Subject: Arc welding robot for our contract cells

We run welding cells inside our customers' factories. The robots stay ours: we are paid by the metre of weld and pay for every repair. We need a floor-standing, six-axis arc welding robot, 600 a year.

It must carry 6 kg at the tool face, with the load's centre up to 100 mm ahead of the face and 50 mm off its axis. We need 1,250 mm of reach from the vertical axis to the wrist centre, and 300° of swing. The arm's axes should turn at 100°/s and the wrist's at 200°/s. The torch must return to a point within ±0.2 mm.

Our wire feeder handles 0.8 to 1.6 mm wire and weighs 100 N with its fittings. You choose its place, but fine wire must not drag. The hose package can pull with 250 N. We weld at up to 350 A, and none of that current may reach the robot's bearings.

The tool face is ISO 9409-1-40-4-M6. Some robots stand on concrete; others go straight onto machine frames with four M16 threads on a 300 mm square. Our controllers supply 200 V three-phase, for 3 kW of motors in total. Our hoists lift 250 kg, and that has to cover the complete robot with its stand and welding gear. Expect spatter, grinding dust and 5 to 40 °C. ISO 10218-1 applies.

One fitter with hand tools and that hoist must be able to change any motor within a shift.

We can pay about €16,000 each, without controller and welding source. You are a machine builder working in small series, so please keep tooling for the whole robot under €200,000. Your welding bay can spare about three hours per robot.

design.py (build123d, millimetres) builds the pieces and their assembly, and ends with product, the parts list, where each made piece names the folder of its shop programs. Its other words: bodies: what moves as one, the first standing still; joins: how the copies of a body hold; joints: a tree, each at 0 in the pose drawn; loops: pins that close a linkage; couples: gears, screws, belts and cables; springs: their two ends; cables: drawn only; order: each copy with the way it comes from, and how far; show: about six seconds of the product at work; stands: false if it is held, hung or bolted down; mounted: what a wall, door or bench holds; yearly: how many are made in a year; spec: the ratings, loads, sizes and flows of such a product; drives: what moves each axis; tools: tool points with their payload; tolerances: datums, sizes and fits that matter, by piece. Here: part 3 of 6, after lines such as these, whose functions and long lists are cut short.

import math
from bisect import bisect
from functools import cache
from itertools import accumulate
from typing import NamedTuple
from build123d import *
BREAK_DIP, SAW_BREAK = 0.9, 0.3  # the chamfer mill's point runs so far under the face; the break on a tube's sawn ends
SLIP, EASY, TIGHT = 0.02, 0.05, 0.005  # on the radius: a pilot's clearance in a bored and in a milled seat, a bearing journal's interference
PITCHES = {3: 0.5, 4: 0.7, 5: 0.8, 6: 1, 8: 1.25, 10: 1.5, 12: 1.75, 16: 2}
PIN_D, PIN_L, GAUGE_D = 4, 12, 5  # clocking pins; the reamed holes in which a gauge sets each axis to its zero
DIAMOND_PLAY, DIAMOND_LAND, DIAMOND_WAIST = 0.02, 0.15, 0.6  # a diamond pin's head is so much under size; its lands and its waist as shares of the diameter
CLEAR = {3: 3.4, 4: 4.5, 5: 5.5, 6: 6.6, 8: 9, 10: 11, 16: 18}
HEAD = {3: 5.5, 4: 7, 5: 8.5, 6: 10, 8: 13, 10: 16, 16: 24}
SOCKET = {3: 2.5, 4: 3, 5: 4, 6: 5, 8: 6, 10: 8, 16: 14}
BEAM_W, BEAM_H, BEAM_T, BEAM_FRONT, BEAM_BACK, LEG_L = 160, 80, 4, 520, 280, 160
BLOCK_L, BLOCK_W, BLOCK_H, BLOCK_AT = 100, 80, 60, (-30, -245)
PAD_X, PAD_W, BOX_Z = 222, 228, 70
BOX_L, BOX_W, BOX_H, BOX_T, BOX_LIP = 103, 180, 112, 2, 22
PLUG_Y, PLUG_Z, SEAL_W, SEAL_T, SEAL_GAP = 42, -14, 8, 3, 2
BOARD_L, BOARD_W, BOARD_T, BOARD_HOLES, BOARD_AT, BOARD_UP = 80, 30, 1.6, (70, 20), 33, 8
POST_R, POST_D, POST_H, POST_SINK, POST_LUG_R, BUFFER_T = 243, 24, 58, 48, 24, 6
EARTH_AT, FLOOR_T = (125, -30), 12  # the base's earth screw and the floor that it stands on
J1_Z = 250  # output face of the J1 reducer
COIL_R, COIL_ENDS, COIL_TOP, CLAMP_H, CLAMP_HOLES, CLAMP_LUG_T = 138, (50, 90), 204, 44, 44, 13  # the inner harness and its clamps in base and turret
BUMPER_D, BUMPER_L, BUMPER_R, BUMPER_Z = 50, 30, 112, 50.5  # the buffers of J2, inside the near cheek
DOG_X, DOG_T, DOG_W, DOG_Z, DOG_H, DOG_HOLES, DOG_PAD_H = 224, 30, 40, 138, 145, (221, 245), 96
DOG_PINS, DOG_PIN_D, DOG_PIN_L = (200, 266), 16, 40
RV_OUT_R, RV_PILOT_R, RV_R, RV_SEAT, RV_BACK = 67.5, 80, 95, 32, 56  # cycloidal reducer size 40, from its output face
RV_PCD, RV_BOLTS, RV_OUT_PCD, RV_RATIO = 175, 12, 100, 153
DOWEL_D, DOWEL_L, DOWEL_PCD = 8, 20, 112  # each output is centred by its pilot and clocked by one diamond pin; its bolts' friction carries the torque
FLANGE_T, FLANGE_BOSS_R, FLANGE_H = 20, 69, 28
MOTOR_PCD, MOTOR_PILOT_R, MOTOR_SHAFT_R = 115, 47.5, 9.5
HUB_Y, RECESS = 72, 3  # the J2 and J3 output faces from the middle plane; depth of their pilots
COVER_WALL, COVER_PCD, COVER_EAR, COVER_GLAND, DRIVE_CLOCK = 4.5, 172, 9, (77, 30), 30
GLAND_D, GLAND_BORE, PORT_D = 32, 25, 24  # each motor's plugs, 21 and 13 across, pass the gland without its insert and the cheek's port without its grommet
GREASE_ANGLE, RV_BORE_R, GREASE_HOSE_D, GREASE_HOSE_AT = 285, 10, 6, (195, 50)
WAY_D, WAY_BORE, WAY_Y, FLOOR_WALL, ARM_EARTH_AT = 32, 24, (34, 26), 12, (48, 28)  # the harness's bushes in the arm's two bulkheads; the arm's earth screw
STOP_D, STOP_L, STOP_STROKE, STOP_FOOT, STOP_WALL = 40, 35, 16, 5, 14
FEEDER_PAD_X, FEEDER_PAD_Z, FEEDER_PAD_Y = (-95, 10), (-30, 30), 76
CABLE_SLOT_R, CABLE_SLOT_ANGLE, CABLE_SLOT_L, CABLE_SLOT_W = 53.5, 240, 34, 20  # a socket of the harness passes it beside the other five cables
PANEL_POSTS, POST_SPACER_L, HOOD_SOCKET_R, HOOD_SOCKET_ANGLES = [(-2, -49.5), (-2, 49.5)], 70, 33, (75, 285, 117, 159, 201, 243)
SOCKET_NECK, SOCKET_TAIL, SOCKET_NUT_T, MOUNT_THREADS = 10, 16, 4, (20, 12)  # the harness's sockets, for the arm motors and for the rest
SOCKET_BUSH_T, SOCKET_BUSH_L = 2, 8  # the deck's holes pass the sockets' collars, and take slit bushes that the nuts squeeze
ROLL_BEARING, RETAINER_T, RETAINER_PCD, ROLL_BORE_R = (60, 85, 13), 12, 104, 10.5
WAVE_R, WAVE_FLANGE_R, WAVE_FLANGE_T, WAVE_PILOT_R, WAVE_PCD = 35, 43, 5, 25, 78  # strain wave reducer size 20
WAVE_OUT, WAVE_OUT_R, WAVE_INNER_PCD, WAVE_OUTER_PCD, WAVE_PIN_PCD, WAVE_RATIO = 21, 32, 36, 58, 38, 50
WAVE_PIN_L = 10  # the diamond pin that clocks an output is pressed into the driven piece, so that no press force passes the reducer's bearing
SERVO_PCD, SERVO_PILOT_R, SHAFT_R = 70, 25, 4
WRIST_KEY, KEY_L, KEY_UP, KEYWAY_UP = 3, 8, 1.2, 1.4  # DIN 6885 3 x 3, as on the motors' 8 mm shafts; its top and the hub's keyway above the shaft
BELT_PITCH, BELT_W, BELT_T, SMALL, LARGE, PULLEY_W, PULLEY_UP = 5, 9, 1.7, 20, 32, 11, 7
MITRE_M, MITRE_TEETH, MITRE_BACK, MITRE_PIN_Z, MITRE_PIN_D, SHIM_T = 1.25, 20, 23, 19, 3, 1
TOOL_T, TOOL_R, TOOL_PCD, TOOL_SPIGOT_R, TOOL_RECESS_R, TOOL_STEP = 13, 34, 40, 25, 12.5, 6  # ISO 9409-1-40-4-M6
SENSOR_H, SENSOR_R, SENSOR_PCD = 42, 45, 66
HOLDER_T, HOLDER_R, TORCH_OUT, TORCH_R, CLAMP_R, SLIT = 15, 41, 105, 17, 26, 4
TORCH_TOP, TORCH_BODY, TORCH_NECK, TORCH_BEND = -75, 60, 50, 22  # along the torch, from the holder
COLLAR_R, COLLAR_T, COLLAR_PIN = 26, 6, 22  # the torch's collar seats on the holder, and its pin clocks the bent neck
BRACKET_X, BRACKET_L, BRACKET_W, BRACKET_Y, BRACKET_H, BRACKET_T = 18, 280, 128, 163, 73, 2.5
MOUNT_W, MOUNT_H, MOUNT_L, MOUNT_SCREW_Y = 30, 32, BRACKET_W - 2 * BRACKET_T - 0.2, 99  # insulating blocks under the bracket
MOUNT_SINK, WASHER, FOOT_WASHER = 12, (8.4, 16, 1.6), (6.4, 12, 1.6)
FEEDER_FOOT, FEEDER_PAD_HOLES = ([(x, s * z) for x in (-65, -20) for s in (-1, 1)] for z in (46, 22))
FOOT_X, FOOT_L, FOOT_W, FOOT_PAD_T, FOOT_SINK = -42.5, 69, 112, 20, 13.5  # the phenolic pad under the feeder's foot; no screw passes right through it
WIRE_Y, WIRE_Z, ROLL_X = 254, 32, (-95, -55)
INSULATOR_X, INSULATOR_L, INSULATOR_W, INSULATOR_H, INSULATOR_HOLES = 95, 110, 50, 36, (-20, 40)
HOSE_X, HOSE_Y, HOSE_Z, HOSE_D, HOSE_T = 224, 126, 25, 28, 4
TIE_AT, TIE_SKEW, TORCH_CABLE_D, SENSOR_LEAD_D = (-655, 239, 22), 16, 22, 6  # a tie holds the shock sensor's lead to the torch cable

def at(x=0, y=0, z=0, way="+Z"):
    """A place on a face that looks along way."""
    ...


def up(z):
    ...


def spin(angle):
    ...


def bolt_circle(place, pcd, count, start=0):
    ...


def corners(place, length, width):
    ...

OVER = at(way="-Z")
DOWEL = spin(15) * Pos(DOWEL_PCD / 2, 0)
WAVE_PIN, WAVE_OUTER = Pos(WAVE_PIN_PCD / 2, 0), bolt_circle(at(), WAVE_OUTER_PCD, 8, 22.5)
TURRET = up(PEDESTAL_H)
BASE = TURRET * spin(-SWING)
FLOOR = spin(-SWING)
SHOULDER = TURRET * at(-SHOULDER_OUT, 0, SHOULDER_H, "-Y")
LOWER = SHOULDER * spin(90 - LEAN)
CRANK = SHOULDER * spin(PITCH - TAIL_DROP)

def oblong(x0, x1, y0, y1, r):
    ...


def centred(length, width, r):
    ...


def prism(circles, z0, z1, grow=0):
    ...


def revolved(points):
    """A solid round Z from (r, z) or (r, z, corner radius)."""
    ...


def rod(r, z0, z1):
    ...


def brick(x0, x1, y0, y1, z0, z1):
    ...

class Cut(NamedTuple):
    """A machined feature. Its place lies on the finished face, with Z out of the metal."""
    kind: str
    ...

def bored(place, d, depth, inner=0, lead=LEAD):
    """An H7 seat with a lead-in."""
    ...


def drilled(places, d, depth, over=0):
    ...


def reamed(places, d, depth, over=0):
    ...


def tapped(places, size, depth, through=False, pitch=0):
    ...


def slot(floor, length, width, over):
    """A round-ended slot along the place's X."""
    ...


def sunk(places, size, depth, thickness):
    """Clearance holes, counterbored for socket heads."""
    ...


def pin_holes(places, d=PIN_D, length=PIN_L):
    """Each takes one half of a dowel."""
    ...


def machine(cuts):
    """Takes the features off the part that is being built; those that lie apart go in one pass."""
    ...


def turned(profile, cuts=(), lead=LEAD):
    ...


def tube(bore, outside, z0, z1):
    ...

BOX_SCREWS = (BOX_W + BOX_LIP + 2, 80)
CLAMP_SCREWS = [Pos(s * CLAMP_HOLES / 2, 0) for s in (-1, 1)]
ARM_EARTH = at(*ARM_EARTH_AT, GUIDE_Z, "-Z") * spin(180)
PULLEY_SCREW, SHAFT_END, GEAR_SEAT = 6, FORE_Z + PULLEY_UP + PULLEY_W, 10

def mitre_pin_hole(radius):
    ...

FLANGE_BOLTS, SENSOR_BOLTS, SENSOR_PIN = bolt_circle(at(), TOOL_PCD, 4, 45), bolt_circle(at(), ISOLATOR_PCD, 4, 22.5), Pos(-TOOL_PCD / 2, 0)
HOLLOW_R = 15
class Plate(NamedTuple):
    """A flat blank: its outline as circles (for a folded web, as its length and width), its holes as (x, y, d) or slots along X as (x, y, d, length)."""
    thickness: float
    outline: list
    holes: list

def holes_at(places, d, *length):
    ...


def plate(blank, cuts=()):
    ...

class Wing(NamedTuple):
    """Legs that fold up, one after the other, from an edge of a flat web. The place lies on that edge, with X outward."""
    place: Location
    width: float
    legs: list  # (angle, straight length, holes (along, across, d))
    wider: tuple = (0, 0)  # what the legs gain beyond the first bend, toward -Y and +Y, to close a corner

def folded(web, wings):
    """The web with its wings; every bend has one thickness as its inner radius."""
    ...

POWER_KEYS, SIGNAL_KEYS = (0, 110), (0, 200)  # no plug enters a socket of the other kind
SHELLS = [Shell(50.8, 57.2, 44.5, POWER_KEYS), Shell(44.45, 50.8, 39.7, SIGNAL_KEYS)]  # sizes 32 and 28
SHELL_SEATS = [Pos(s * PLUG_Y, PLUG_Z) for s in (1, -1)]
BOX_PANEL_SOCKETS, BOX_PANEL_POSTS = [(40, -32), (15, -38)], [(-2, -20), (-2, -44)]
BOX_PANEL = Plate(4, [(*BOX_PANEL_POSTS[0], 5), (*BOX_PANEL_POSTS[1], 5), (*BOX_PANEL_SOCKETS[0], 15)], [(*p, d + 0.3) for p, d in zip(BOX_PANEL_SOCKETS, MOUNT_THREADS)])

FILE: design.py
# The box's web is its rear wall, with Z toward the base and Y up. Floor and sides meet corner to corner, and are welded there.
BOX_WEB = Plate(BOX_T, (BOX_W - 4 * BOX_T, BOX_H - 4 * BOX_T),
                [h for p, shell in zip(SHELL_SEATS, SHELLS) for h in holes_at([p], math.ceil(shell.thread + 0.5)) + holes_at(corners(p, shell.holes, shell.holes), CLEAR[4])]
                + holes_at(corners(Pos(0, BOARD_AT), *BOARD_HOLES), CLEAR[3]) + [(*p, CLEAR[4]) for p in BOX_PANEL_POSTS])
BOX_GLANDS, BATTERY_AT, BATTERY_HOLES = [(32, -12), (66, -12)], 46, 56
STRIP_AT, STRIP_Y, STRIP_HOLES = 49, 63, 40  # terminal strip
BOX_EARTH, CLINCH = (84, 22), {3: (4.2, 6.3, 1.5), 4: (5.4, 7.9, 2)}  # the box's earth screw; shank, body and height of the clinch nuts
LID_Y, LID_L, LID_DROP, LID_HOLES, SEAM = BOX_H / 2 - BOX_T + SEAL_GAP, BOX_L - SEAL_GAP, 13, 60, BOX_T - 0.1
BOX_LIP_HOLES = [(BOX_SCREWS[0] / 2 - BOX_W / 2 - BOX_T, s * BOX_SCREWS[1] / 2, CLEAR[5]) for s in (-1, 1)]
LID_NUT_HOLES = [[((LID_L + k * LID_HOLES) / 2 - 2 * BOX_T, s * (LID_Y - LID_DROP), CLINCH[3][0]) for k in (-1, 1)] for s in (1, -1)]
BOX_FLOOR_HOLES = [(STRIP_AT + s * STRIP_HOLES / 2, STRIP_Y, CLEAR[3]) for s in (-1, 1)] + [(*BOX_EARTH, CLINCH[4][0])]
BOX_WINGS = [Wing(spin(270) * Pos(BOX_H / 2 - 2 * BOX_T, 0), BOX_WEB.outline[0], [(90, LID_L - 2 * BOX_T, BOX_FLOOR_HOLES)], (SEAM, SEAM)),
             Wing(Pos(BOX_W / 2 - 2 * BOX_T, 0), BOX_WEB.outline[1],
                  [(90, BOX_L - 4 * BOX_T, [(x, y, 20) for x, y in BOX_GLANDS] + LID_NUT_HOLES[0]), (-90, BOX_LIP - BOX_T, BOX_LIP_HOLES)], (SEAM, 0)),
             Wing(spin(180) * Pos(BOX_W / 2 - 2 * BOX_T, 0), BOX_WEB.outline[1],
                  [(90, BOX_L - 4 * BOX_T, [(BATTERY_AT, s * BATTERY_HOLES / 2, CLEAR[3]) for s in (-1, 1)] + LID_NUT_HOLES[1]), (-90, BOX_LIP - BOX_T, BOX_LIP_HOLES)], (0, SEAM))]
LID_SEATS = [at(s * BOX_W / 2, LID_Y - LID_DROP, (LID_L + k * LID_HOLES) / 2, way) for s, way in ((1, "+X"), (-1, "-X")) for k in (-1, 1)]
LID_WEB = Plate(BOX_T, (BOX_W - 2 * BOX_T + 0.06, LID_L), [])
LID_WINGS = [Wing(spin(a) * Pos(LID_WEB.outline[0] / 2, 0), LID_L - 5, [(90, 16, [(LID_DROP - 2 * BOX_T, s * LID_HOLES / 2, CLEAR[3]) for s in (-1, 1)])]) for a in (0, 180)]


def make_connector_box():
    return folded(BOX_WEB, BOX_WINGS)


def box_panel_cuts():
    t = BOX_PANEL.thickness
    return tapped([at(*p, t) for p in BOX_PANEL_POSTS], 4, t, through=True)


def make_box_panel():
    return plate(BOX_PANEL, box_panel_cuts())


def make_box_lid():
    return folded(LID_WEB, LID_WINGS)


# The bracket's web is its top, with Z down and Y along the upper arm's Z.
INSULATOR_Z = 36
INSULATOR_SEATS = [(INSULATOR_X + dx, INSULATOR_Z) for dx in INSULATOR_HOLES]
JUNCTION_SEATS = [(25, z) for z in (8, 42)]
LEAD_HOLES = [(42, z) for z in (18, 42)]
VALVE_HOLES = [(1, z) for z in (4, 40)]  # for the valve's lead and its outlet hose

BRACKET_WEB = Plate(BRACKET_T, (BRACKET_L, BRACKET_W - 4 * BRACKET_T),
                    [(x - BRACKET_X, z, CLEAR[6]) for x, z in FEEDER_PAD_HOLES + INSULATOR_SEATS + JUNCTION_SEATS] + [(x - BRACKET_X, z, 12) for x, z in VALVE_HOLES])
BRACKET_WINGS = [*(Wing(spin(90 * s) * Pos(BRACKET_W / 2 - 2 * BRACKET_T, 0), BRACKET_L - 2 * BRACKET_T,
                        [(90, BRACKET_H - 2 * BRACKET_T, [(BRACKET_Y - 2 * BRACKET_T - MOUNT_SCREW_Y, s * (BRACKET_X - x), CLEAR[6]) for x in FEEDER_PAD_X])]) for s in (1, -1)),
                 Wing(spin(180) * Pos(BRACKET_L / 2, 0), BRACKET_W - 6 * BRACKET_T, [(90, BRACKET_H - 2 * BRACKET_T, [(x, -z, 12) for x, z in LEAD_HOLES])])]
HOSE_WEB_X = INSULATOR_X + INSULATOR_HOLES[0] - 15
HOSE_MID, HOSE_W = (HOSE_WEB_X + HOSE_X) / 2, 62
HOSE_WEB = Plate(HOSE_T, (HOSE_X - HOSE_WEB_X, HOSE_W), [(x - HOSE_MID, z - HOSE_Z, CLEAR[6]) for x, z in INSULATOR_SEATS])
HOSE_DROP = BRACKET_Y - BRACKET_T - 2 * HOSE_T - HOSE_Y
HOSE_WINGS = [Wing(Pos((HOSE_X - HOSE_WEB_X) / 2, 0), HOSE_W, [(90, HOSE_DROP + 24, [(HOSE_DROP, 0, HOSE_D + 4)])])]


def make_feeder_bracket():
    return folded(BRACKET_WEB, BRACKET_WINGS)


def make_hose_holder():
    return folded(HOSE_WEB, HOSE_WINGS)


# ================================================================ sawn and milled pieces, with Z along the stock
def sawn(width, height, length, wall=0, cuts=()):
    with BuildPart() as part:
        with BuildSketch():
            if wall:
                RectangleRounded(width, height, 2 * wall)
                RectangleRounded(width - 2 * wall, height - 2 * wall, wall, mode=Mode.SUBTRACT)
            else:
                Rectangle(width, height)
        extrude(amount=length)
        if wall:
            chamfer(part.edges().filter_by(Axis.Z, reverse=True), SAW_BREAK)
        machine(cuts)
    return part.part


def anchor_cuts(places):
    # For the sleeves that carry the M16 floor anchors through both walls
    return drilled([at(0, BEAM_H / 2, z, "+Y") for z in places], ANCHOR_D + 0.3, BEAM_H + 1)


BEAM_ANCHORS, LEG_ANCHORS = (40, BEAM_FRONT + BEAM_BACK - 40), (LEG_L + 10,)
LEG_LENGTH, ANCHOR_D, ANCHOR_WALL = LEG_L + 50, 24, 3


def make_anchor_sleeve():
    return turned(tube(ANCHOR_D - 2 * ANCHOR_WALL, ANCHOR_D, 0, BEAM_H), lead=0)


def make_pedestal_beam():
    return sawn(BEAM_W, BEAM_H, BEAM_FRONT + BEAM_BACK, BEAM_T, anchor_cuts(BEAM_ANCHORS))


def make_pedestal_leg():
    return sawn(BEAM_W, BEAM_H, LEG_LENGTH, BEAM_T, anchor_cuts(LEG_ANCHORS))


def make_pedestal_block():
    return sawn(BLOCK_W, BLOCK_H, BLOCK_L, BEAM_T)


def stop_dog_cuts():
    return [*drilled([at(0, DOG_T / 2, z - DOG_Z, "+Y") for z in DOG_HOLES], CLEAR[10], DOG_T + 1), *pin_holes([at(0, -DOG_T / 2, z - DOG_Z, "-Y") for z in DOG_PINS], DOG_PIN_D, DOG_PIN_L)]


def make_stop_dog():
    return sawn(DOG_W, DOG_T, DOG_H, cuts=stop_dog_cuts())


def insulator_cuts():
    seats = [INSULATOR_L / 2 + dx for dx in INSULATOR_HOLES]
    return [*tapped([at(0, -INSULATOR_H / 2, z, "-Y") for z in seats], 6, 15.5), *tapped([at(0, INSULATOR_H / 2, INSULATOR_L / 2 + 10 + s * 17, "+Y") for s in (-1, 1)], 4, 10)]


def make_insulator():
    return sawn(INSULATOR_W, INSULATOR_H, INSULATOR_L, cuts=insulator_cuts())


def feeder_pad_cuts():
    under = lambda holes: [at(x - FOOT_X, -FOOT_PAD_T / 2, z + FOOT_W / 2, "-Y") for x, z in holes]
    return [*(Cut("counterbore", p, FOOT_WASHER[1] + 1, FOOT_SINK) for p in under(FEEDER_FOOT)), *drilled(under(FEEDER_FOOT), CLEAR[6], FOOT_PAD_T + 1), *tapped(under(FEEDER_PAD_HOLES), 6, 12)]


def make_feeder_pad():
    return sawn(FOOT_L, FOOT_PAD_T, FOOT_W, cuts=feeder_pad_cuts())


def feeder_mount_cuts():
    y = MOUNT_SCREW_Y - FEEDER_PAD_Y - MOUNT_H / 2
    bolts = [at(0, MOUNT_H / 2, MOUNT_L / 2 + z, "+Y") for z in FEEDER_PAD_Z]
    return [*(Cut("counterbore", p, WASHER[1] + 1, MOUNT_SINK) for p in bolts), *drilled(bolts, CLEAR[8], MOUNT_H + 1), *tapped([at(0, y, MOUNT_L), at(0, y, 0, "-Z")], 6, 15)]


def make_feeder_mount():
    return sawn(MOUNT_W, MOUNT_H, MOUNT_L, cuts=feeder_mount_cuts())


STOP_POST = tube(0, POST_D - 2 * SLIP, -POST_SINK, POST_H)
STOP_BUFFER = tube(POST_D - 0.5, POST_D + 2 * BUFFER_T, 0, POST_H - 2)


def make_stop_post():
    return turned(STOP_POST)


def make_stop_buffer():
    return turned(STOP_BUFFER, lead=0)


HOLDER_NOSE, HOLDER_JAW, CLAMP_X = TORCH_OUT + 42, 13, TORCH_OUT + 31
TORCH_HOLDER = Plate(HOLDER_T, [(0, 0, HOLDER_R), (TORCH_OUT, -0.01, CLAMP_R), (TORCH_OUT + 31, -HOLDER_JAW - 7, -7), (HOLDER_NOSE - 4, -HOLDER_JAW + 4, 4),
                  (HOLDER_NOSE - 4, HOLDER_JAW - 4, 4), (TORCH_OUT + 31, HOLDER_JAW + 7, -7), (TORCH_OUT, 0.01, CLAMP_R)], [])
CLAMP_SEAT = at(CLAMP_X + 4, -HOLDER_JAW, HOLDER_T / 2, "-Y")


def holder_cuts():
    """One of the shock sensor's two pins goes into a reamed hole, the other into a short slot that points at it"""
    top = at(z=HOLDER_T)
    hole, oval = bolt_circle(top, SENSOR_PCD, 2, 45)
    return [*drilled(bolt_circle(top, SENSOR_PCD, 4), CLEAR[5], HOLDER_T + 1), *bored(top * Pos(TORCH_OUT, 0), 2 * TORCH_R, HOLDER_T + 1),
            *reamed([hole, top * Pos(TORCH_OUT - COLLAR_PIN, 0)], PIN_D, HOLDER_T + 1), *slot(oval * up(-HOLDER_T - 0.5), PIN_D + 1, PIN_D, HOLDER_T + 0.5),
            Cut("flat", at(TORCH_OUT + 28, 0, -0.5), 34, over=HOLDER_T + 0.5, width=SLIT),
            *drilled([CLAMP_SEAT], CLEAR[5], HOLDER_JAW - 1), *tapped([CLAMP_SEAT * up(-HOLDER_JAW - SLIT / 2)], 5, HOLDER_JAW - SLIT / 2, through=True)]


def make_torch_holder():
    return plate(TORCH_HOLDER, holder_cuts())


def make_battery_board():
    # Backs up the six absolute encoders
    return plate(Plate(BOARD_T, centred(BOARD_L, BOARD_W, 2), holes_at(corners(at(), *BOARD_HOLES), 3.2)))


# ================================================================ bought parts, drawn to their catalogue sizes
def blind(places, size, depth):
    """Tapped holes of a bought part."""
    return [Cut("counterbore", p, size, depth) for p in places]


def threads(cuts, pitch=None):
    return [{"male": False, "d": c.d, "pitch": pitch or PITCHES[c.d], "from": list(c.place.position), "to": list((c.place * up(-c.depth)).position)} for c in cuts]


def unit(bodies, holes=(), cuts=()):
    with BuildPart() as part:
        add(list(bodies))
        for hole in holes:
            add(hole, mode=Mode.SUBTRACT)
        machine(cuts)
    return part.part


def hexagon(across, z0, z1):
    return Solid.extrude(Face(Wire.make_polygon([p.position for p in bolt_circle(up(z0), across / math.cos(math.pi / 6), 6)])), (0, 0, z1 - z0))


def screw(size, length):
    """ISO 4762."""
    r, head, lead = size / 2, HEAD[size] / 2, min(0.12 * size, 0.6)
    return unit([revolved([(0, -length), (r - lead, -length), (r, lead - length), (r, 0), (head, 0), (head, 0.9 * size), (head - 0.09 * size, size), (0, size)])],
                [hexagon(SOCKET[size], 0.45 * size, size + 1)])


def button_screw(size, length):
    """ISO 7380."""
    r, head, high, lead = size / 2, 0.95 * size, 0.55 * size, 0.12 * size
    return unit([revolved([(0, -length), (r - lead, -length), (r, lead - length), (r, 0), (head, 0), (head, 0.15 * high), (0.9 * head, 0.4 * high), (0.5 * head, high), (0, high)])],
                [hexagon(0.6 * size, 0.35 * high, high + 1)])


def hexagon_bolt(size, length, across, high):
    """ISO 4017."""
    r, flat, bevel = size / 2, across / 2, 0.15 * high
    head = hexagon(across, 0, high) & revolved([(0, 0), (flat, 0), (1.16 * flat, bevel), (1.16 * flat, high - bevel), (flat, high), (0, high)])
    return unit([head, revolved([(0, -length), (r - 0.6, -length), (r, 0.6 - length), (r, 0), (0, 0)])])


def set_screw(size, length):
    """ISO 4026."""
    r, lead = size / 2, min(0.12 * size, 0.6)
    return unit([revolved([(0, -length), (r - lead, -length), (r, lead - length), (r, 0), (0, 0)])], [hexagon(size / 2, -0.39 * length, 1)])


def raceway(bore, outside, width, play=0):
    """The inner ring's outside from the bottom up: its ribs, and the track between them that locates the rolling elements."""
    rib, track, side = bore / 2 + 0.16 * (outside - bore) + play, bore / 2 + 0.1 * (outside - bore) + play, 0.25 * width + play
    return [(rib, 10 * play), (rib, side), (track, side), (track, width - side), (rib, width - side), (rib, width - 10 * play)]


def inner_ring(bore, outside, width):
    return turned([(bore / 2, 0), *raceway(bore, outside, width), (bore / 2, width)], lead=0.3)


def outer_ring(bore, outside, width):
    """With the rolling elements and shields, which stand back from its faces"""
    inside, rim = raceway(bore, outside, width, 0.03), outside / 2 - 0.15 * (outside - bore)
    return turned([(rim, inside[0][1]), (rim, 0), (outside / 2, 0), (outside / 2, width), (rim, width), (rim, inside[-1][1]), *inside[::-1]], lead=0.3)


def lip_seal(shaft, outside, width):
    """Free of its seat: larger than the bore, and with its lip smaller than the shaft."""
    r, rim = shaft / 2, outside / 2 + 0.1
    return turned([(r + 1.2, 0), (rim, 0), (rim, width), (rim - 1.5, width), (rim - 1.5, 1.5), (r + 2.5, 1.5), (r + 2.5, width - 1), (r + 0.6, width - 1), (r - 0.3, width - 2.5), (r + 1.2, 2)], lead=0)


def keyed_shaft(r, z0, z1, key_at):
    return rod(r - 0.01, z0, z1) + brick(r - 1, r + KEY_UP, -WRIST_KEY / 2, WRIST_KEY / 2, key_at - KEY_L / 2, key_at + KEY_L / 2)


def make_key():
    """DIN 6885 A."""
    return unit([prism([(s * (KEY_L - WRIST_KEY) / 2, 0, WRIST_KEY / 2 + TIGHT) for s in (-1, 1)], 0, WRIST_KEY)])


def dowel_pin(d, length):
    """ISO 2338 m6."""
    return turned(tube(0, d + 2 * TIGHT, 0, length), lead=0.1 * d)


def diamond_pin(d, length):
    """A round m6 shank below z = 0, and a head above it that bears only on two lands, toward +Y and -Y."""
    shank, head, half = d / 2 + TIGHT, (d - DIAMOND_PLAY) / 2, length / 2
    land, waist = DIAMOND_LAND * d / 2, DIAMOND_WAIST * d / 2
    with BuildPart() as part:
        add(revolved([(0, -half), (0.4 * d, -half), (shank, 0.1 * d - half), (shank, 0), (head, 0), (head, half - 0.2 * d), (0.4 * d, half), (0, half)]))
        with BuildSketch():
            Rectangle(2 * d, 2 * d)
            Polygon((waist, 0), (land, d / 2), (-land, d / 2), (-waist, 0), (-land, -d / 2), (land, -d / 2), align=None, mode=Mode.SUBTRACT)
        extrude(amount=half, mode=Mode.SUBTRACT)
    return part.part


# ---------------------------------------------------------------- cycloidal reducer, size 40, and its 900 W motor
RV_END, RV_HEADS, GEAR_R, KEY_W = 64, 50, 15, 6
RV_OUTPUT_THREADS = blind(bolt_circle(OVER, RV_OUT_PCD, 6, 30), 10, 19)
MOTOR_FRONT, MOTOR_BODY, MOTOR_BRAKE, MOTOR_END, MOTOR_SHAFT = 12, 68, 86, 118, 35
MOTOR_LEAD_AT, ENCODER_LEAD_AT = (50, 0, 21), (28, 0, MOTOR_BRAKE)  # where its flying leads leave it; the encoder's lies in a channel along brake and stator
GEAR_L, GEAR_SINK = 54, 7
GEAR_TIP, ROTOR_THREAD = OVER * up(GEAR_L), blind([OVER * up(MOTOR_SHAFT)], 6, 16)


def make_cycloid_case():
    pilot, bore = RV_PILOT_R - SLIP, RV_OUT_R + 0.05
    return turned([(bore, 8), (pilot, 8), (pilot, RV_SEAT), (RV_R, RV_SEAT), (RV_R, RV_BACK), (pilot, RV_BACK), (pilot, RV_BACK + 1.5), (pilot - 1.6, RV_BACK + 1.5),
                   (pilot - 1.6, RV_BACK + 4.3), (pilot, RV_BACK + 4.3), (pilot, RV_BACK + 6), (bore, RV_BACK + 6), (bore, 46), (72.05, 46), (72.05, 24), (bore, 24)],
                  drilled(bolt_circle(at(z=RV_BACK), RV_PCD, RV_BOLTS), CLEAR[8], RV_BACK - RV_SEAT + 1), lead=0.3)


def make_cycloid_output():
    r = RV_OUT_R - SLIP
    return turned([(RV_BORE_R, 0), (r, 0), (r, 24.05), (72, 24.05), (72, 45.95), (r, 45.95), (r, RV_END), (GEAR_R + 0.5, RV_END), (GEAR_R + 0.5, 28), (RV_BORE_R, 28)],
                  [*sunk(bolt_circle(at(z=RV_END), RV_OUT_PCD, 6), 10, RV_END - RV_HEADS, RV_END), *RV_OUTPUT_THREADS,
                   *blind([DOWEL * OVER], DOWEL_D, DOWEL_L / 2)])


def make_input_gear():
    """Keyed to the motor's shaft and drawn against its end by a bolt; z = 0 is the motor's face."""
    return unit([revolved([(0, -GEAR_L), (GEAR_R - 1, -GEAR_L), (GEAR_R, 1 - GEAR_L), (GEAR_R, -5), (MOTOR_SHAFT_R, -5), (MOTOR_SHAFT_R, -MOTOR_SHAFT), (0, -MOTOR_SHAFT)])],
                [brick(0, MOTOR_SHAFT_R + 2.8, -KEY_W / 2, KEY_W / 2, -MOTOR_SHAFT, 0)], sunk([GEAR_TIP], 6, GEAR_SINK, GEAR_L - MOTOR_SHAFT))


def make_arm_stator():
    flange = prism(centred(100, 100, 9), 0, MOTOR_FRONT)
    housing = revolved([(0, -3), (MOTOR_PILOT_R - SLIP, -3), (MOTOR_PILOT_R - SLIP, 1), (46, 1), (46, MOTOR_BODY), (0, MOTOR_BODY)])
    bore = revolved([(0, -4), (MOTOR_SHAFT_R + 0.04, -4), (MOTOR_SHAFT_R + 0.04, 14), (25.5, 14), (25.5, 58), (6.04, 58), (6.04, MOTOR_BODY + 1), (0, MOTOR_BODY + 1)])
    return unit([flange & rod(FLANGE_BOSS_R - 2, -1, 20), housing, brick(40, MOTOR_LEAD_AT[0], -14, 14, 13, 28)], [bore, brick(38, 50, -4, 4, 28, MOTOR_BODY)],
                drilled(bolt_circle(at(z=MOTOR_FRONT), MOTOR_PCD, 4, 45), CLEAR[8], MOTOR_FRONT + 1))


def make_arm_rotor():
    shaft = revolved([(0, -MOTOR_SHAFT), (MOTOR_SHAFT_R - 0.5, -MOTOR_SHAFT), (MOTOR_SHAFT_R, 0.5 - MOTOR_SHAFT), (MOTOR_SHAFT_R, 14.1), (25, 14.1), (25, 57.9), (6, 57.9),
                      (6, MOTOR_END - 14), (0, MOTOR_END - 14)])
    return unit([shaft, brick(0, MOTOR_SHAFT_R + 2.5, -KEY_W / 2, KEY_W / 2, 3 - MOTOR_SHAFT, -8)], cuts=ROTOR_THREAD)


def make_arm_brake():
    return unit([turned(tube(13, 88, MOTOR_BODY, MOTOR_BRAKE), lead=1)], [brick(24, 50, -4, 4, MOTOR_BODY, MOTOR_BRAKE)])


def make_arm_encoder():
    return turned([(6.5, MOTOR_BRAKE), (32, MOTOR_BRAKE), (32, MOTOR_END), (0, MOTOR_END), (0, MOTOR_END - 13), (6.5, MOTOR_END - 13)], lead=2)


# ---------------------------------------------------------------- strain wave reducer, size 20, and its 100 W motor
WAVE_FACE = OVER * up(WAVE_OUT)
WAVE_THREADS = blind(bolt_circle(WAVE_FACE, WAVE_INNER_PCD, 6, 30), 5, 9.5) + blind([WAVE_FACE * p for p in WAVE_OUTER], 3, 7.5)
WAVE_BACK, SERVO_FRONT, SERVO_BODY, SERVO_BRAKE, SERVO_END = WAVE_FLANGE_T + 2, 6, 45, 68, 91


def wave_case(bore):
    """Circular spline and the outer ring of the crossed roller bearing; z = 0 is the flange's mounting face."""
    body, race = WAVE_R - SLIP, WAVE_OUT_R + 0.03
    return turned([(race, -16), (body, -16), (body, 0), (WAVE_FLANGE_R, 0), (WAVE_FLANGE_R, WAVE_FLANGE_T), (WAVE_PILOT_R - SLIP, WAVE_FLANGE_T), (WAVE_PILOT_R - SLIP, WAVE_BACK),
                   (bore + 0.04, WAVE_BACK), (bore + 0.04, 2), (race, 2), (race, -9), (WAVE_OUT_R + 1.5, -9), (WAVE_OUT_R + 1.5, -13), (race, -13)],
                  drilled(bolt_circle(at(z=WAVE_FLANGE_T), WAVE_PCD, 6), CLEAR[4], WAVE_FLANGE_T + 1), lead=0.3)


def wave_output(hollow):
    """Flexspline and output flange; the hollow one has a sleeve that keeps the cables off the wave generator."""
    r, race, sleeve = WAVE_OUT_R - SLIP, WAVE_OUT_R + 1.45, ROLL_BORE_R + 1
    middle = [(sleeve, -10), (sleeve, 22), (ROLL_BORE_R, 22), (ROLL_BORE_R, -WAVE_OUT)] if hollow else [(0, -10), (0, -WAVE_OUT)]
    return turned([(r, -WAVE_OUT), (r, -12.95), (race, -12.95), (race, -9.05), (r, -9.05), (r, -8), (26.5, -8), (26.5, 1), (25.5, 1), (25.5, -10), *middle],
                  [*WAVE_THREADS, *blind([WAVE_FACE * WAVE_PIN], PIN_D, WAVE_PIN_L / 2 + 1)], lead=0.3)


def make_wave_generator():
    return unit([rod(25, -7, 1.9), keyed_shaft(SHAFT_R, 0, PULLEY_UP + PULLEY_W, PULLEY_UP + PULLEY_SCREW)])


def make_hollow_generator():
    return unit([rod(25, -7, 1.9), keyed_shaft(HOLLOW_R, 0, 21, 15)], [rod(ROLL_BORE_R + 1.5, -8, 22)])


def make_servo_stator():
    housing = revolved([(0, -3), (SERVO_PILOT_R - SLIP, -3), (SERVO_PILOT_R - SLIP, 1), (29, 1), (29, SERVO_BODY), (0, SERVO_BODY)])
    bore = revolved([(0, -4), (SHAFT_R + 0.03, -4), (SHAFT_R + 0.03, 8), (14.5, 8), (14.5, 38), (SHAFT_R + 0.03, 38), (SHAFT_R + 0.03, SERVO_BODY + 1), (0, SERVO_BODY + 1)])
    return unit([prism(centred(60, 60, 5), 0, SERVO_FRONT), housing], [bore], drilled(bolt_circle(at(z=SERVO_FRONT), SERVO_PCD, 4, 45), CLEAR[4], SERVO_FRONT + 1))


def make_servo_rotor():
    return unit([keyed_shaft(SHAFT_R, -PULLEY_UP - PULLEY_W, SERVO_END - 10, -PULLEY_UP - PULLEY_SCREW), rod(14, 8.1, 37.9)])


def make_servo_brake():
    return turned(tube(9, 56, SERVO_BODY, SERVO_BRAKE), lead=1)


def make_servo_encoder():
    return turned([(4.5, SERVO_BRAKE), (24, SERVO_BRAKE), (24, SERVO_END), (0, SERVO_END), (0, SERVO_END - 9), (4.5, SERVO_END - 9)], lead=2)


MITRE_HUB_R = 10


def make_mitre_gear():
    # Straight teeth on 45 degree cones whose apex is the origin
    pitch, toe, k = MITRE_M * MITRE_TEETH / 2, 0.7, math.sqrt(0.5)
    flank = [(-1.5, 0.92), (-0.5, 0.86), (0, 0.72), (0.5, 0.54), (1, 0.28)]  # height and half thickness, in modules
    heel = [(pitch + k * h * MITRE_M, s * w * MITRE_M, pitch - k * h * MITRE_M) for s in (1, -1) for h, w in flank[::s]]
    tooth = Solid.make_loft([Wire.make_polygon([Vector(p) * f for p in heel]) for f in (toe, 1)], ruled=True)
    root = (pitch - k * 1.25 * MITRE_M, pitch + k * 1.25 * MITRE_M)
    blank = revolved([(SHAFT_R, 10.5), (root[0] * toe - 0.85, root[1] * toe + 0.85), (root[0] * toe, root[1] * toe), root, (MITRE_HUB_R, root[1] + root[0] - MITRE_HUB_R),
                      (MITRE_HUB_R, MITRE_BACK), (SHAFT_R, MITRE_BACK)])
    return unit([blank, *(spin(360 * n / MITRE_TEETH) * tooth for n in range(MITRE_TEETH))], cuts=mitre_pin_hole(MITRE_HUB_R))


# ---------------------------------------------------------------- fittings
def male(size, length, pitch=None):
    return [{"male": True, "d": size, "pitch": pitch or PITCHES[size], "from": [0, 0, 0], "to": [0, 0, -length]}]


def make_eye_bolt():
    """DIN 580 M10."""
    ring = at(z=25, way="+Y") * Solid.make_torus(17.5, 5)
    return unit([rod(5, -17, 0), revolved([(0, 0), (12.5, 0), (12.5, 3), (7, 9), (0, 9)]), ring])


def nipple_head():
    return revolved([(0, 3), (3, 3), (2.4, 6.5), (3.25, 8), (2, 10), (0, 10)])


def make_grease_nipple():
    """DIN 71412 A M8."""
    return unit([rod(4, -6, 0), hexagon(10, 0, 3.5), nipple_head()])


def make_hose_nipple():
    """DIN 71412 A head on an M10 body, in which the hose is pushed home."""
    return unit([rod(5, -8, 0), hexagon(13, 0, 10), up(6.5) * nipple_head()], [rod(GREASE_HOSE_D / 2 + 0.05, -9, 6)])


CONNECTOR_L = 18


def make_hose_connector():
    """M8, push-in, with a round body and a hexagon socket inside it."""
    return unit([rod(4, -6, 0), revolved([(0, 0), (6, 0), (6, CONNECTOR_L - 3), (5, CONNECTOR_L - 3), (5, CONNECTOR_L), (0, CONNECTOR_L)])],
                [hexagon(4, -7, 5), rod(GREASE_HOSE_D / 2 + 0.05, 4, CONNECTOR_L + 1)])


GLAND_HOLES = [(-2, 10), (7, 3.5)]  # place and diameter, for the motor's and the encoder's lead
GLAND_L, INSERT_L = 26, 16


def make_gland():
    """M32 x 1.5, drawn as one with its cap nut"""
    return unit([rod(GLAND_D / 2, -8, 0), hexagon(36, 0, 4), revolved([(0, 3), (15.5, 3), (15.5, 6), (17.5, 6), (17.5, GLAND_L, 4), (0, GLAND_L)])], [rod(GLAND_BORE / 2, -9, GLAND_L + 1)])


def make_gland_insert():
    """Slit to both holes, so that it is laid round the leads."""
    return unit([bush(GLAND_BORE, 0, INSERT_L)], [Pos(0, y) * rod(d / 2 + 0.05, -INSERT_L, 0) for y, d in GLAND_HOLES])


def make_arm_stop():
    """A hollow barrel of elastomer, which swells to 50 at the end of its stroke; a screw inside it holds its foot."""
    r = STOP_D / 2
    return unit([revolved([(CLEAR[8] / 2, 0), (r - 4, 0), (r + 0.5, STOP_L / 2, 50), (r - 4, STOP_L), (r - 11, STOP_L), (r - 7, STOP_L / 2, 30), (r - 11, STOP_FOOT), (CLEAR[8] / 2, STOP_FOOT)])])


def make_bumper():
    """Polyurethane, bonded to a plate with an M10 stud."""
    return unit([rod(5, -12, 0), revolved([(0, 0), (BUMPER_D / 2, 0), (BUMPER_D / 2, BUMPER_L, 4), (0, BUMPER_L)])])


def make_harness_clamp():
    """Its two halves are drawn as one."""
    bore = at(0, 0, CLAMP_H / 2, "+Y") * rod(16, -16, 16)
    return unit([brick(-28, 28, -15, 15, 0, CLAMP_H)], [bore, *(p * rod(CLEAR[6] / 2, 0, CLAMP_H) for p in CLAMP_SCREWS)])


def grommet(hole, bore, wall, lip=2.5):
    return turned([(bore / 2, -wall - lip), (hole / 2 + lip, -wall - lip), (hole / 2 + lip, -wall), (hole / 2, -wall), (hole / 2, 0), (hole / 2 + lip, 0),
                   (hole / 2 + lip, lip), (bore / 2, lip)], lead=0.7)


def clinch_nut(size):
    shank, body, high = CLINCH[size]
    return turned([(size / 2, -0.9), (shank / 2, -0.9), (shank / 2, 0), (body / 2, 0), (body / 2, high), (size / 2, high)], lead=0)


LUG_T, LUG_END = 0.8, 16


def make_earth_lug():
    return unit([prism([(0, 0, 4.5), (8, 0, 2)], 0, LUG_T), at(0, 0, 2.6, "+X") * rod(2.4, 7, LUG_END)], [rod(CLEAR[4] / 2, -1, 2)])


def bush(hole, bore, length):
    """A slit rubber bush, 2.5% larger than its hole."""
    return turned(tube(bore, round(1.025 * hole, 1), -length, 0), lead=0.7)


def make_slot_bush():
    """A slit rubber bush, 0.5 larger than its slot."""
    ends = [(s * (CABLE_SLOT_L - CABLE_SLOT_W) / 2, 0, CABLE_SLOT_W / 2) for s in (-1, 1)]
    return unit([prism(ends, -12, 0, 0.25)], [prism(ends, -12, 0, -2.5)])


def make_slide_bush():
    """A slit ring with two trumpet mouths, which snaps into its hole; z = 0 is under its flange."""
    r, bore, barb = WAY_D / 2, WAY_BORE / 2, -FLOOR_WALL - 1
    ring = revolved([(bore, barb - 4, 3), (r - 0.5, barb - 4), (r + 0.6, barb), (r - 0.05, barb), (r - 0.05, 0), (r + 3, 0), (r + 3, 4, 1.5), (bore, 4, 5)])
    return unit([ring], [brick(-2, 2, 0, r + 4, barb - 5, 5)])


def socket_bush(size):
    """Slit; its lip lies on the deck."""
    r, bore = 1.025 * (size / 2 + SOCKET_BUSH_T), size / 2 + 0.1
    return turned([(bore, 2 - SOCKET_BUSH_L), (r, 2 - SOCKET_BUSH_L), (r, 0), (r + 2, 0), (r + 2, 2), (bore, 2)], lead=0.4)


def blanking_plug(hole):
    r = hole / 2
    return turned([(0, -10), (r + 0.5, -10), (r + 0.5, -1), (r - 3, -1), (r - 4, -7), (0, -7)])


PLUG_L, UNS_PITCH = 88, round(25.4 / 18, 3)


def socket_threads(shell):
    return blind(corners(at(), shell.holes, shell.holes), 4, 6)


def coupling(is_male, d, pitch, z0, z1):
    return [{"male": is_male, "d": d, "pitch": pitch, "from": [0, 0, z1], "to": [0, 0, z0]}]


def keyed(r, keys, z0, z1, play=0):
    """A connector's nose with its keys; with play, the room that it enters."""
    return [rod(r + play, z0, z1), *(spin(a) * brick(0, 1.1 * r + play, -0.1 * r - play, 0.1 * r + play, z0, z1) for a in keys)]


def make_socket(shell):
    """Its flange lies behind the box's wall, and its keyed barrel stands through it."""
    r = shell.thread / 2
    return unit([prism(centred(shell.flange, shell.flange, 4), -6, 0), revolved([(0, -22), (r - 3, -22), (r - 3, -1), (r, -1), (r, 22), (0, 22)])],
                keyed(r - 4, shell.keys, 4, 23, 0.1), socket_threads(shell))


def make_plug(shell):
    r = shell.thread / 2
    body = revolved([(0, 22), (r, 22), (r, 8), (r + 3, 8), (r + 3, 34), (r - 3, 36), (r - 3, 62), (r - 1, 62), (r - 1, 74), (16, PLUG_L), (0, PLUG_L)])
    return unit([body, *keyed(r - 4, shell.keys, 4, 22.5)])


class Lead(NamedTuple):
    """A round connector for one lead: the thread of its barrel, the thread of its socket's neck, its plug's length and its keys."""
    barrel: float
    mount: float
    length: float
    keys: tuple


MOTOR_LEAD, WRIST_LEAD, ENCODER_LEAD = Lead(18, MOUNT_THREADS[0], 55, POWER_KEYS), Lead(10, MOUNT_THREADS[1], 38, POWER_KEYS), Lead(10, MOUNT_THREADS[1], 38, SIGNAL_KEYS)


def make_lead_socket(lead):
    """Wired on the bench. It comes in from behind as far as its collar, and stands still while its nut is tightened."""
    r, neck = lead.barrel / 2, lead.mount / 2
    return unit([rod(r, -SOCKET_TAIL, 14), rod(neck + 1, -SOCKET_NECK - 3, -SOCKET_NECK), rod(neck, -SOCKET_NECK, 3)], keyed(r - 2, lead.keys, 4, 15, 0.1))


def socket_nut(size):
    return unit([hexagon(round(1.2 * size), 0, SOCKET_NUT_T)], [rod(size / 2, -1, SOCKET_NUT_T + 1)])


def make_lead_plug(lead):
    r = lead.barrel / 2
    return unit([revolved([(0, 14), (r, 14), (r, 6), (r + 1.5, 6), (r + 1.5, 20), (r + 0.5, 21), (r + 0.5, lead.length - 8), (r - 1.5, lead.length), (0, lead.length)]), *keyed(r - 2, lead.keys, 4, 14.5)])


PANEL_POST_THREADS = blind([at(z=POST_SPACER_L)], 4, 10)


def make_panel_post():
    return unit([hexagon(7, 0, POST_SPACER_L), rod(2, -6, 0)], cuts=PANEL_POST_THREADS)


SPACER_THREADS = blind([at(z=BOARD_UP)], 3, BOARD_UP)
HOLDER_THREADS = blind([OVER * Pos(0, s * BATTERY_HOLES / 2) for s in (-1, 1)], 3, 7.5)
STRIP_THREADS = blind([OVER * Pos(s * STRIP_HOLES / 2, 0) for s in (-1, 1)], 3, 7.5)
CELL_R, CELL_L, CELL_PITCH = 7.15, 50.3, 15.5


def make_board_spacer():
    return unit([hexagon(5.5, 0, BOARD_UP)], cuts=SPACER_THREADS)


def make_battery_holder():
    bays = [at(-CELL_L / 2, k * CELL_PITCH, CELL_R + 2, "+X") * rod(CELL_R + 0.2, 0, CELL_L) for k in (-1, 0, 1)]
    return unit([brick(-29, 29, -33, 33, 0, CELL_R + 4.8)], bays, HOLDER_THREADS)


def make_terminal_strip():
    return unit([brick(-26, 26, -5, 5, 0, 52)], cuts=STRIP_THREADS)


def make_cell():
    return turned([(0, 0), (CELL_R, 0), (CELL_R, CELL_L - 1.2), (2.5, CELL_L - 1.2), (2.5, CELL_L), (0, CELL_L)])


# ---------------------------------------------------------------- wire feeder, in the upper arm's frame
FEEDER_Y, FEEDER_FOOT_T, FEEDER_FACE, FEED_ROLL_R, FEED_MOTOR_Y, FEED_MOTOR_Z = BRACKET_Y + FOOT_PAD_T, 10, WIRE_Z - 8, 19.25, 266, -38
FEED_SHAFTS = [Pos(x, WIRE_Y - FEED_ROLL_R - 0.6, FEEDER_FACE) for x in ROLL_X]
FEED_PINION_R = 10  # on the gearbox's output, between the gears of both rolls
FEED_PINION = FEED_SHAFTS[0] * Pos((ROLL_X[1] - ROLL_X[0]) / 2, -22)
WIRE_LINE, FEED_AXIS = at(0, WIRE_Y, WIRE_Z, "+X"), at(0, FEED_MOTOR_Y, FEED_MOTOR_Z, "+X")
FEEDER_FRONT, FEEDER_BACK, STRAIGHTENER_END, TORCH_SOCKET_END, SLEEVE_END, INLET_END = -134, 16, 135, -190, -440, 200
FEED_MOTOR_EARS = [FEED_AXIS * up(FEEDER_BACK) * Pos(s * 46, 0) for s in (-1, 1)]
FEED_MOTOR_END, ENCODER_L = 168, 94
FEED_MOTOR_THREADS = blind(bolt_circle(FEED_AXIS * up(FEED_MOTOR_END), 56, 2, 45), 4, 10)
# Two hinged arms press the idle rolls onto the wire: 53 N of each spring give 140 N at its roll. With no wire they rest on the driven rolls' rims.
ARM_X, ARM_Y, ARM_APART, ARM_HALF, ARM_TOP, ARM_REACH, IDLE_R, GUIDE_TOP = sum(ROLL_X) / 2, 290, 7, 7.8, 5, 34, 15, 284
ARM_PIVOTS = [at(ARM_X, ARM_Y, WIRE_Z) * Rot(0, a, 0) * Pos(ARM_APART, 0) for a in (180, 0)]
IDLE_AT = Pos(ROLL_X[1] - ARM_X - ARM_APART, WIRE_Y - 0.6 + IDLE_R - ARM_Y)
ARM_SEATS = [at(p.position.X, ARM_Y, FEEDER_FACE) for p in ARM_PIVOTS]
SPRING_SEATS = [p * at(ARM_REACH, ARM_TOP, 0, "+Y") for p in ARM_PIVOTS]
SPRING_WIRE, SPRING_D, SPRING_COILS, SPRING_FREE, SPRING_L = 1.4, 11, 5, 22, 16
STUD_L, LUG_PALM = ARM_Y + ARM_TOP + SPRING_L - GUIDE_TOP + 7, 4.5
STRAIGHTENER_SEATS = [at(FEEDER_BACK, y, WIRE_Z + 7, "+X") for y in (243, 279)]
FEEDER_THREADS = [*blind([at(x, FEEDER_Y, z, "-Y") for x, z in FEEDER_FOOT], 6, FEEDER_FOOT_T), *blind(ARM_SEATS, 5, 11), *blind([p * up(GUIDE_TOP - ARM_Y - ARM_TOP) for p in SPRING_SEATS], 5, 7),
                  *blind(STRAIGHTENER_SEATS, 5, 10), *blind([WIRE_LINE * up(FEEDER_FRONT) * OVER], 12, 11)]
GEARBOX_THREADS, SHAFT_HOLES = blind(FEED_MOTOR_EARS, 5, 8), [p * rod(6.04, -22, 1) for p in (*FEED_SHAFTS, FEED_PINION)]
STRAIGHTENER_THREADS = blind([WIRE_LINE * up(STRAIGHTENER_END)], 10, 11)
TORCH_SOCKET_THREADS = blind([at(z=FEEDER_FRONT - LUG_PALM - TORCH_SOCKET_END)], 12, 13)
JUNCTION_THREADS = blind([at(x, BRACKET_Y - BRACKET_T, z, "+Y") for x, z in JUNCTION_SEATS], 6, 15.5)
JUNCTION_FRONT, JUNCTION_BACK = 12, 56

def make_feeder_body():
    """The roll plate with its foot and wire guides; it carries the welding current."""
    wall = prism(oblong(-128, 8, FEEDER_Y, 300, 6), FEEDER_FACE - 12, FEEDER_FACE)
    foot = brick(FOOT_X - FOOT_L / 2, FOOT_X + FOOT_L / 2, FEEDER_Y, FEEDER_Y + FEEDER_FOOT_T, -FOOT_W / 2, FOOT_W / 2)
    guides = [brick(x0, x1, y0, GUIDE_TOP, FEEDER_FACE - 1, WIRE_Z + 14) for x0, x1, y0 in ((FEEDER_FRONT, -120, FEEDER_Y), (-30, FEEDER_BACK, 237))]
    lugs = [p * brick(ARM_REACH - 4.5, ARM_REACH + 6, GUIDE_TOP - ARM_Y - 7, GUIDE_TOP - ARM_Y, -9, 9) for p in ARM_PIVOTS]
    return unit([wall, foot, *guides, *lugs], [*SHAFT_HOLES, WIRE_LINE * rod(2, -140, 20)], FEEDER_THREADS)


def make_feeder_gearbox():
    """Its plastic case and worm wheel keep the welding voltage off the motor."""
    return unit([prism([(-70, 246, 44), (-6, 240, 14), (-6, 288, 14)], -68, FEEDER_FACE - 12), feed_motor_flange(0, FEEDER_BACK)], SHAFT_HOLES, GEARBOX_THREADS)


def feed_motor_flange(x0, x1):
    return FEED_AXIS * prism([(-46, 0, 7), (0, -0.01, 29), (46, 0, 7), (0, 0.01, 29)], x0, x1)


def make_feed_roll():
    return turned([(0, -20), (6, -20), (6, 0.2), (FEED_ROLL_R, 0.2), (FEED_ROLL_R, 7.2), (FEED_ROLL_R - 0.6, 8), (FEED_ROLL_R, 8.8), (FEED_ROLL_R, 15), (9, 15), (9, 22), (0, 22)])


def make_feed_pinion():
    return turned([(0, -20), (6, -20), (6, 0.2), (FEED_PINION_R, 0.2), (FEED_PINION_R, 7), (0, 7)])


def make_pressure_arms():
    """One forked arm, with the idle roll's axle and a slot for the knob's stud."""
    x, y = IDLE_AT.position.X, IDLE_AT.position.Y
    fork = prism([(0, 0, 6.5), (x, y, 6), (ARM_REACH - 14, 0, ARM_TOP)], -ARM_HALF, ARM_HALF)
    tip = brick(0, ARM_REACH + 7, -2, ARM_TOP, -ARM_HALF, ARM_HALF)
    return unit([fork, tip], [rod(3.02, -9, 9), IDLE_AT * turned(tube(6, 2 * IDLE_R + 1, -4.2, 4.2), lead=0), brick(ARM_REACH - 3.5, ARM_REACH + 8, -3, 6, -2.8, 2.8)])


def make_idle_roll():
    return turned(tube(6.06, 2 * IDLE_R, -4, 4))


def make_shoulder_screw():
    """ISO 7379, 6 x 16 with M5; z = 0 is its shoulder's seat."""
    return unit([revolved([(0, -9.5), (2.5, -9.5), (2.5, 0), (2.99, 0), (2.99, 16), (5, 16), (5, 20.5), (0, 20.5)])], [hexagon(3, 18, 21)])


def make_pressure_knob():
    return unit([revolved([(0, -STUD_L), (2.5, -STUD_L), (2.5, 0), (9, 0), (9, 14, 3), (0, 14)])])


def make_pressure_spring():
    return turned(tube(SPRING_D - 2 * SPRING_WIRE, SPRING_D, 0, SPRING_L), lead=0)


WELD_LUG_R, WELD_LUG_L = 8.5, 57


def make_cable_lug():
    """DIN 46235 12-70; its barrel points along -Y."""
    return unit([prism([(0, 0, 13), (0, -20, 8)], 0, LUG_PALM), at(0, 0, WELD_LUG_R, "-Y") * rod(WELD_LUG_R - 0.25, 18, WELD_LUG_L)], [rod(6.5, -1, LUG_PALM + 1)])


def make_feeder_motor():
    return unit([feed_motor_flange(FEEDER_BACK, FEEDER_BACK + 6), FEED_AXIS * revolved([(0, 18), (28, 18), (28, 26), (34, 26), (34, FEED_MOTOR_END), (0, FEED_MOTOR_END)])],
                [p * rod(CLEAR[5] / 2, -1, 7) for p in FEED_MOTOR_EARS], FEED_MOTOR_THREADS)


def make_feeder_encoder():
    return unit([FEED_AXIS * prism(centred(70, 70, 16), FEED_MOTOR_END, FEED_MOTOR_END + ENCODER_L), FEED_AXIS * rod(22, FEED_MOTOR_END + 1, FEED_MOTOR_END + ENCODER_L + 8)],
                cuts=sunk([c.place * up(ENCODER_L) for c in FEED_MOTOR_THREADS], 4, ENCODER_L - 8, ENCODER_L))


def make_straightener():
    """Three rolls on a bar behind the feeder."""
    bar = brick(FEEDER_BACK, STRAIGHTENER_END, 237, 284, FEEDER_FACE - 8, FEEDER_FACE + 2)
    rolls = [Pos(x, WIRE_Y + dy) * rod(12, FEEDER_FACE, WIRE_Z + 2) for x, dy in ((48, -12.6), (74, 12.6), (100, -12.6))]
    knob = at(74, 283, FEEDER_FACE - 3, "+Y") * revolved([(0, 0), (4, 0), (4, 14), (11, 14), (11, 28, 3), (0, 28)])
    ends = [brick(FEEDER_BACK, FEEDER_BACK + 8, 237, 284, FEEDER_FACE, WIRE_Z + 14), brick(118, STRAIGHTENER_END, WIRE_Y - 6, WIRE_Y + 16, FEEDER_FACE, WIRE_Z + 10)]
    return unit([bar, *rolls, knob, *ends], [p * rod(CLEAR[5] / 2, -1, 9) for p in STRAIGHTENER_SEATS] + [WIRE_LINE * rod(2, 10, 30)], STRAIGHTENER_THREADS)


def make_wire_inlet():
    return unit([rod(5, -10, 0), hexagon(17, 0, 12), revolved([(0, 5), (7, 5), (7, 40), (8.5, 40), (8.5, INLET_END - STRAIGHTENER_END), (0, INLET_END - STRAIGHTENER_END)])])


def make_torch_socket():
    end = FEEDER_FRONT - LUG_PALM - TORCH_SOCKET_END
    return unit([rod(6, -10 - LUG_PALM, 0), hexagon(22, 0, 13), revolved([(0, 12), (7, 12), (7, 26), (10, 26), (10, end), (6, end), (6, end - 13), (0, end - 13)])])


def make_torch_sleeve():
    """The torch cable's plug and bend relief."""
    end = TORCH_SOCKET_END - SLEEVE_END
    return unit([revolved([(0, -12), (6, -12), (6, 0), (13, 0), (13, 36), (19, 42), (19, 95), (16, 100), (12, end), (0, end)]), at(0, 0, 155, "-X") * rod(6, 0, 22)])


def make_cable_tie():
    held = [(0, 0, TORCH_CABLE_D / 2), (TIED_LEAD, 0, SENSOR_LEAD_D / 2)]
    return unit([prism(held, -4, 4, 1.5)], [prism(held, -4, 4)])


def make_junction():
    """Parts the hose package into welding current, gas and control leads."""
    return unit([brick(JUNCTION_FRONT, JUNCTION_BACK, HOSE_Y - 15, BRACKET_Y - BRACKET_T, -4, 54)], cuts=JUNCTION_THREADS)


VALVE = at(INSULATOR_X + 10, BRACKET_Y + INSULATOR_H, INSULATOR_Z + 10, "+Y")


def make_gas_valve():
    return unit([brick(-23, 23, -2, 22, 0, 4), brick(-11, 11, -2, 22, 0, 16), Pos(0, 10) * rod(10, 15, 28), at(0, 10, 11.5, "+X") * rod(4, -12.5, 12.5)],
                cuts=drilled([at(s * 17, 10, 4) for s in (-1, 1)], CLEAR[4], 5))


# ---------------------------------------------------------------- shock sensor and torch, with Z away from the flange
SENSOR_FOOT = 8
SENSOR_THREADS = blind(bolt_circle(at(z=SENSOR_H), SENSOR_PCD, 4), 5, 11)


def make_shock_sensor():
    body = revolved([(0, -4), (TOOL_RECESS_R - SLIP, -4), (TOOL_RECESS_R - SLIP, 0), (SENSOR_R - 3, 0), (SENSOR_R, 2), (SENSOR_R, 17), (SENSOR_R - 2, 18), (SENSOR_R, 19),
                     (SENSOR_R, SENSOR_H, 3), (0, SENSOR_H)])
    pins = [SENSOR_PIN * rod(2.99, -6, 1), *(p * rod(PIN_D / 2 - 0.01, -1, PIN_L / 2) for p in bolt_circle(up(SENSOR_H), SENSOR_PCD, 2, 45))]
    return unit([body, *pins], cuts=[*sunk([up(SENSOR_H) * p for p in SENSOR_BOLTS], 6, SENSOR_H - SENSOR_FOOT, SENSOR_H), *SENSOR_THREADS])


NECK_BEND_R = 110
TORCH_KNEE = up(TORCH_BODY + TORCH_NECK) * Pos(-NECK_BEND_R, 0) * Rot(0, -TORCH_BEND, 0) * Pos(NECK_BEND_R, 0)


def make_torch():
    body = revolved([(0, TORCH_TOP), (13, TORCH_TOP), (TORCH_R, TORCH_TOP + 30), (TORCH_R, TORCH_BODY - 12), (11, TORCH_BODY), (8, TORCH_BODY), (8, TORCH_BODY + TORCH_NECK), (0, TORCH_BODY + TORCH_NECK)])
    knee = Solid.revolve(Face(Wire.make_circle(8, Plane((0, 0, TORCH_BODY + TORCH_NECK)))), TORCH_BEND, Axis((-NECK_BEND_R, 0, TORCH_BODY + TORCH_NECK), (0, -1, 0)))
    pin = Pos(-COLLAR_PIN, 0, HOLDER_T) * rod(PIN_D / 2 - 0.01, -PIN_L / 2, 1)
    return unit([body, rod(COLLAR_R, HOLDER_T, HOLDER_T + COLLAR_T), pin, knee, TORCH_KNEE * rod(8, 0, 15)])


def make_gas_nozzle():
    """With the contact tip inside it."""
    return turned([(0, 0), (11, 0), (11, 48), (8.5, 70), (7.5, 70), (9.5, 46), (9.5, 14), (3.5, 14), (3, 68), (0, 68)])


# ================================================================ places
BEAM = FLOOR * at(0, -BEAM_FRONT, BEAM_H / 2, "+Y") * spin(180)
LEGS = [FLOOR * spin(a) * at(0, BEAM_W / 2, BEAM_H / 2, "+Y") * spin(180) for a in (90, 270)]
ANCHORS = [tube_at * at(0, -BEAM_H / 2, z, "+Y") for tube_at, places in ((BEAM, BEAM_ANCHORS), *((p, LEG_ANCHORS) for p in LEGS)) for z in places]
BLOCK = FLOOR * at(BLOCK_AT[0] - BLOCK_L / 2, BLOCK_AT[1], BEAM_H + BLOCK_H / 2, "+X")
BOX = BASE * at(PAD_X + BOX_L, 0, BOX_Z, "-X") * spin(180)
SOCKETS = [BOX * p * up(BOX_T) * OVER for p in SHELL_SEATS]
BOX_SEALS = [*(BASE * at(PAD_X, 0, BOX_Z + y, "+X") for y in (BOX_T - BOX_H / 2, LID_Y - BOX_T / 2)), BOX * at(0, LID_Y - BOX_T, SEAL_W / 2, "-Y")]
J1_PANEL = BOX * up(BOX_T + POST_SPACER_L)
J1_SOCKETS = [J1_PANEL * Pos(*p, SOCKET_NECK) for p in BOX_PANEL_SOCKETS]
BOX_GROMMETS = [BOX * at(BOX_W / 2, y, 2 * BOX_T + x, "+X") for x, y in BOX_GLANDS]
BOARD = BOX * Pos(0, BOARD_AT) * up(BOX_T + BOARD_UP)
BATTERY = BOX * at(BOX_T - BOX_W / 2, 0, 2 * BOX_T + BATTERY_AT, "+X") * spin(90)
STRIP = BASE * Pos(PAD_X + BOX_L - 2 * BOX_T - STRIP_AT, -STRIP_Y, BOX_Z - BOX_H / 2 + BOX_T)
EARTHS = [BASE * Pos(*EARTH_AT, FLOOR_T), BASE * Pos(PAD_X + BOX_L - 2 * BOX_T - BOX_EARTH[0], -BOX_EARTH[1], BOX_Z - BOX_H / 2 + BOX_T), LOWER * ARM_EARTH]
CELLS = [BATTERY * at(-CELL_L / 2, k * CELL_PITCH, CELL_R + 2, "+X") for k in (-1, 0, 1)]
DOG = TURRET * Pos(DOG_X + DOG_T / 2, 0, DOG_Z) * spin(-90)

CASES = [BASE * at(z=J1_Z, way="-Z"), SHOULDER * up(HUB_Y) * spin(-DRIVE_CLOCK), SHOULDER * OVER * up(HUB_Y) * spin(DRIVE_CLOCK)]
OUTPUTS = [TURRET * at(z=J1_Z, way="-Z"), LOWER * up(HUB_Y), CRANK * OVER * up(HUB_Y)]
FLANGES = [c * up(RV_BACK) for c in CASES]
MOTORS = [f * up(FLANGE_H) for f in FLANGES]
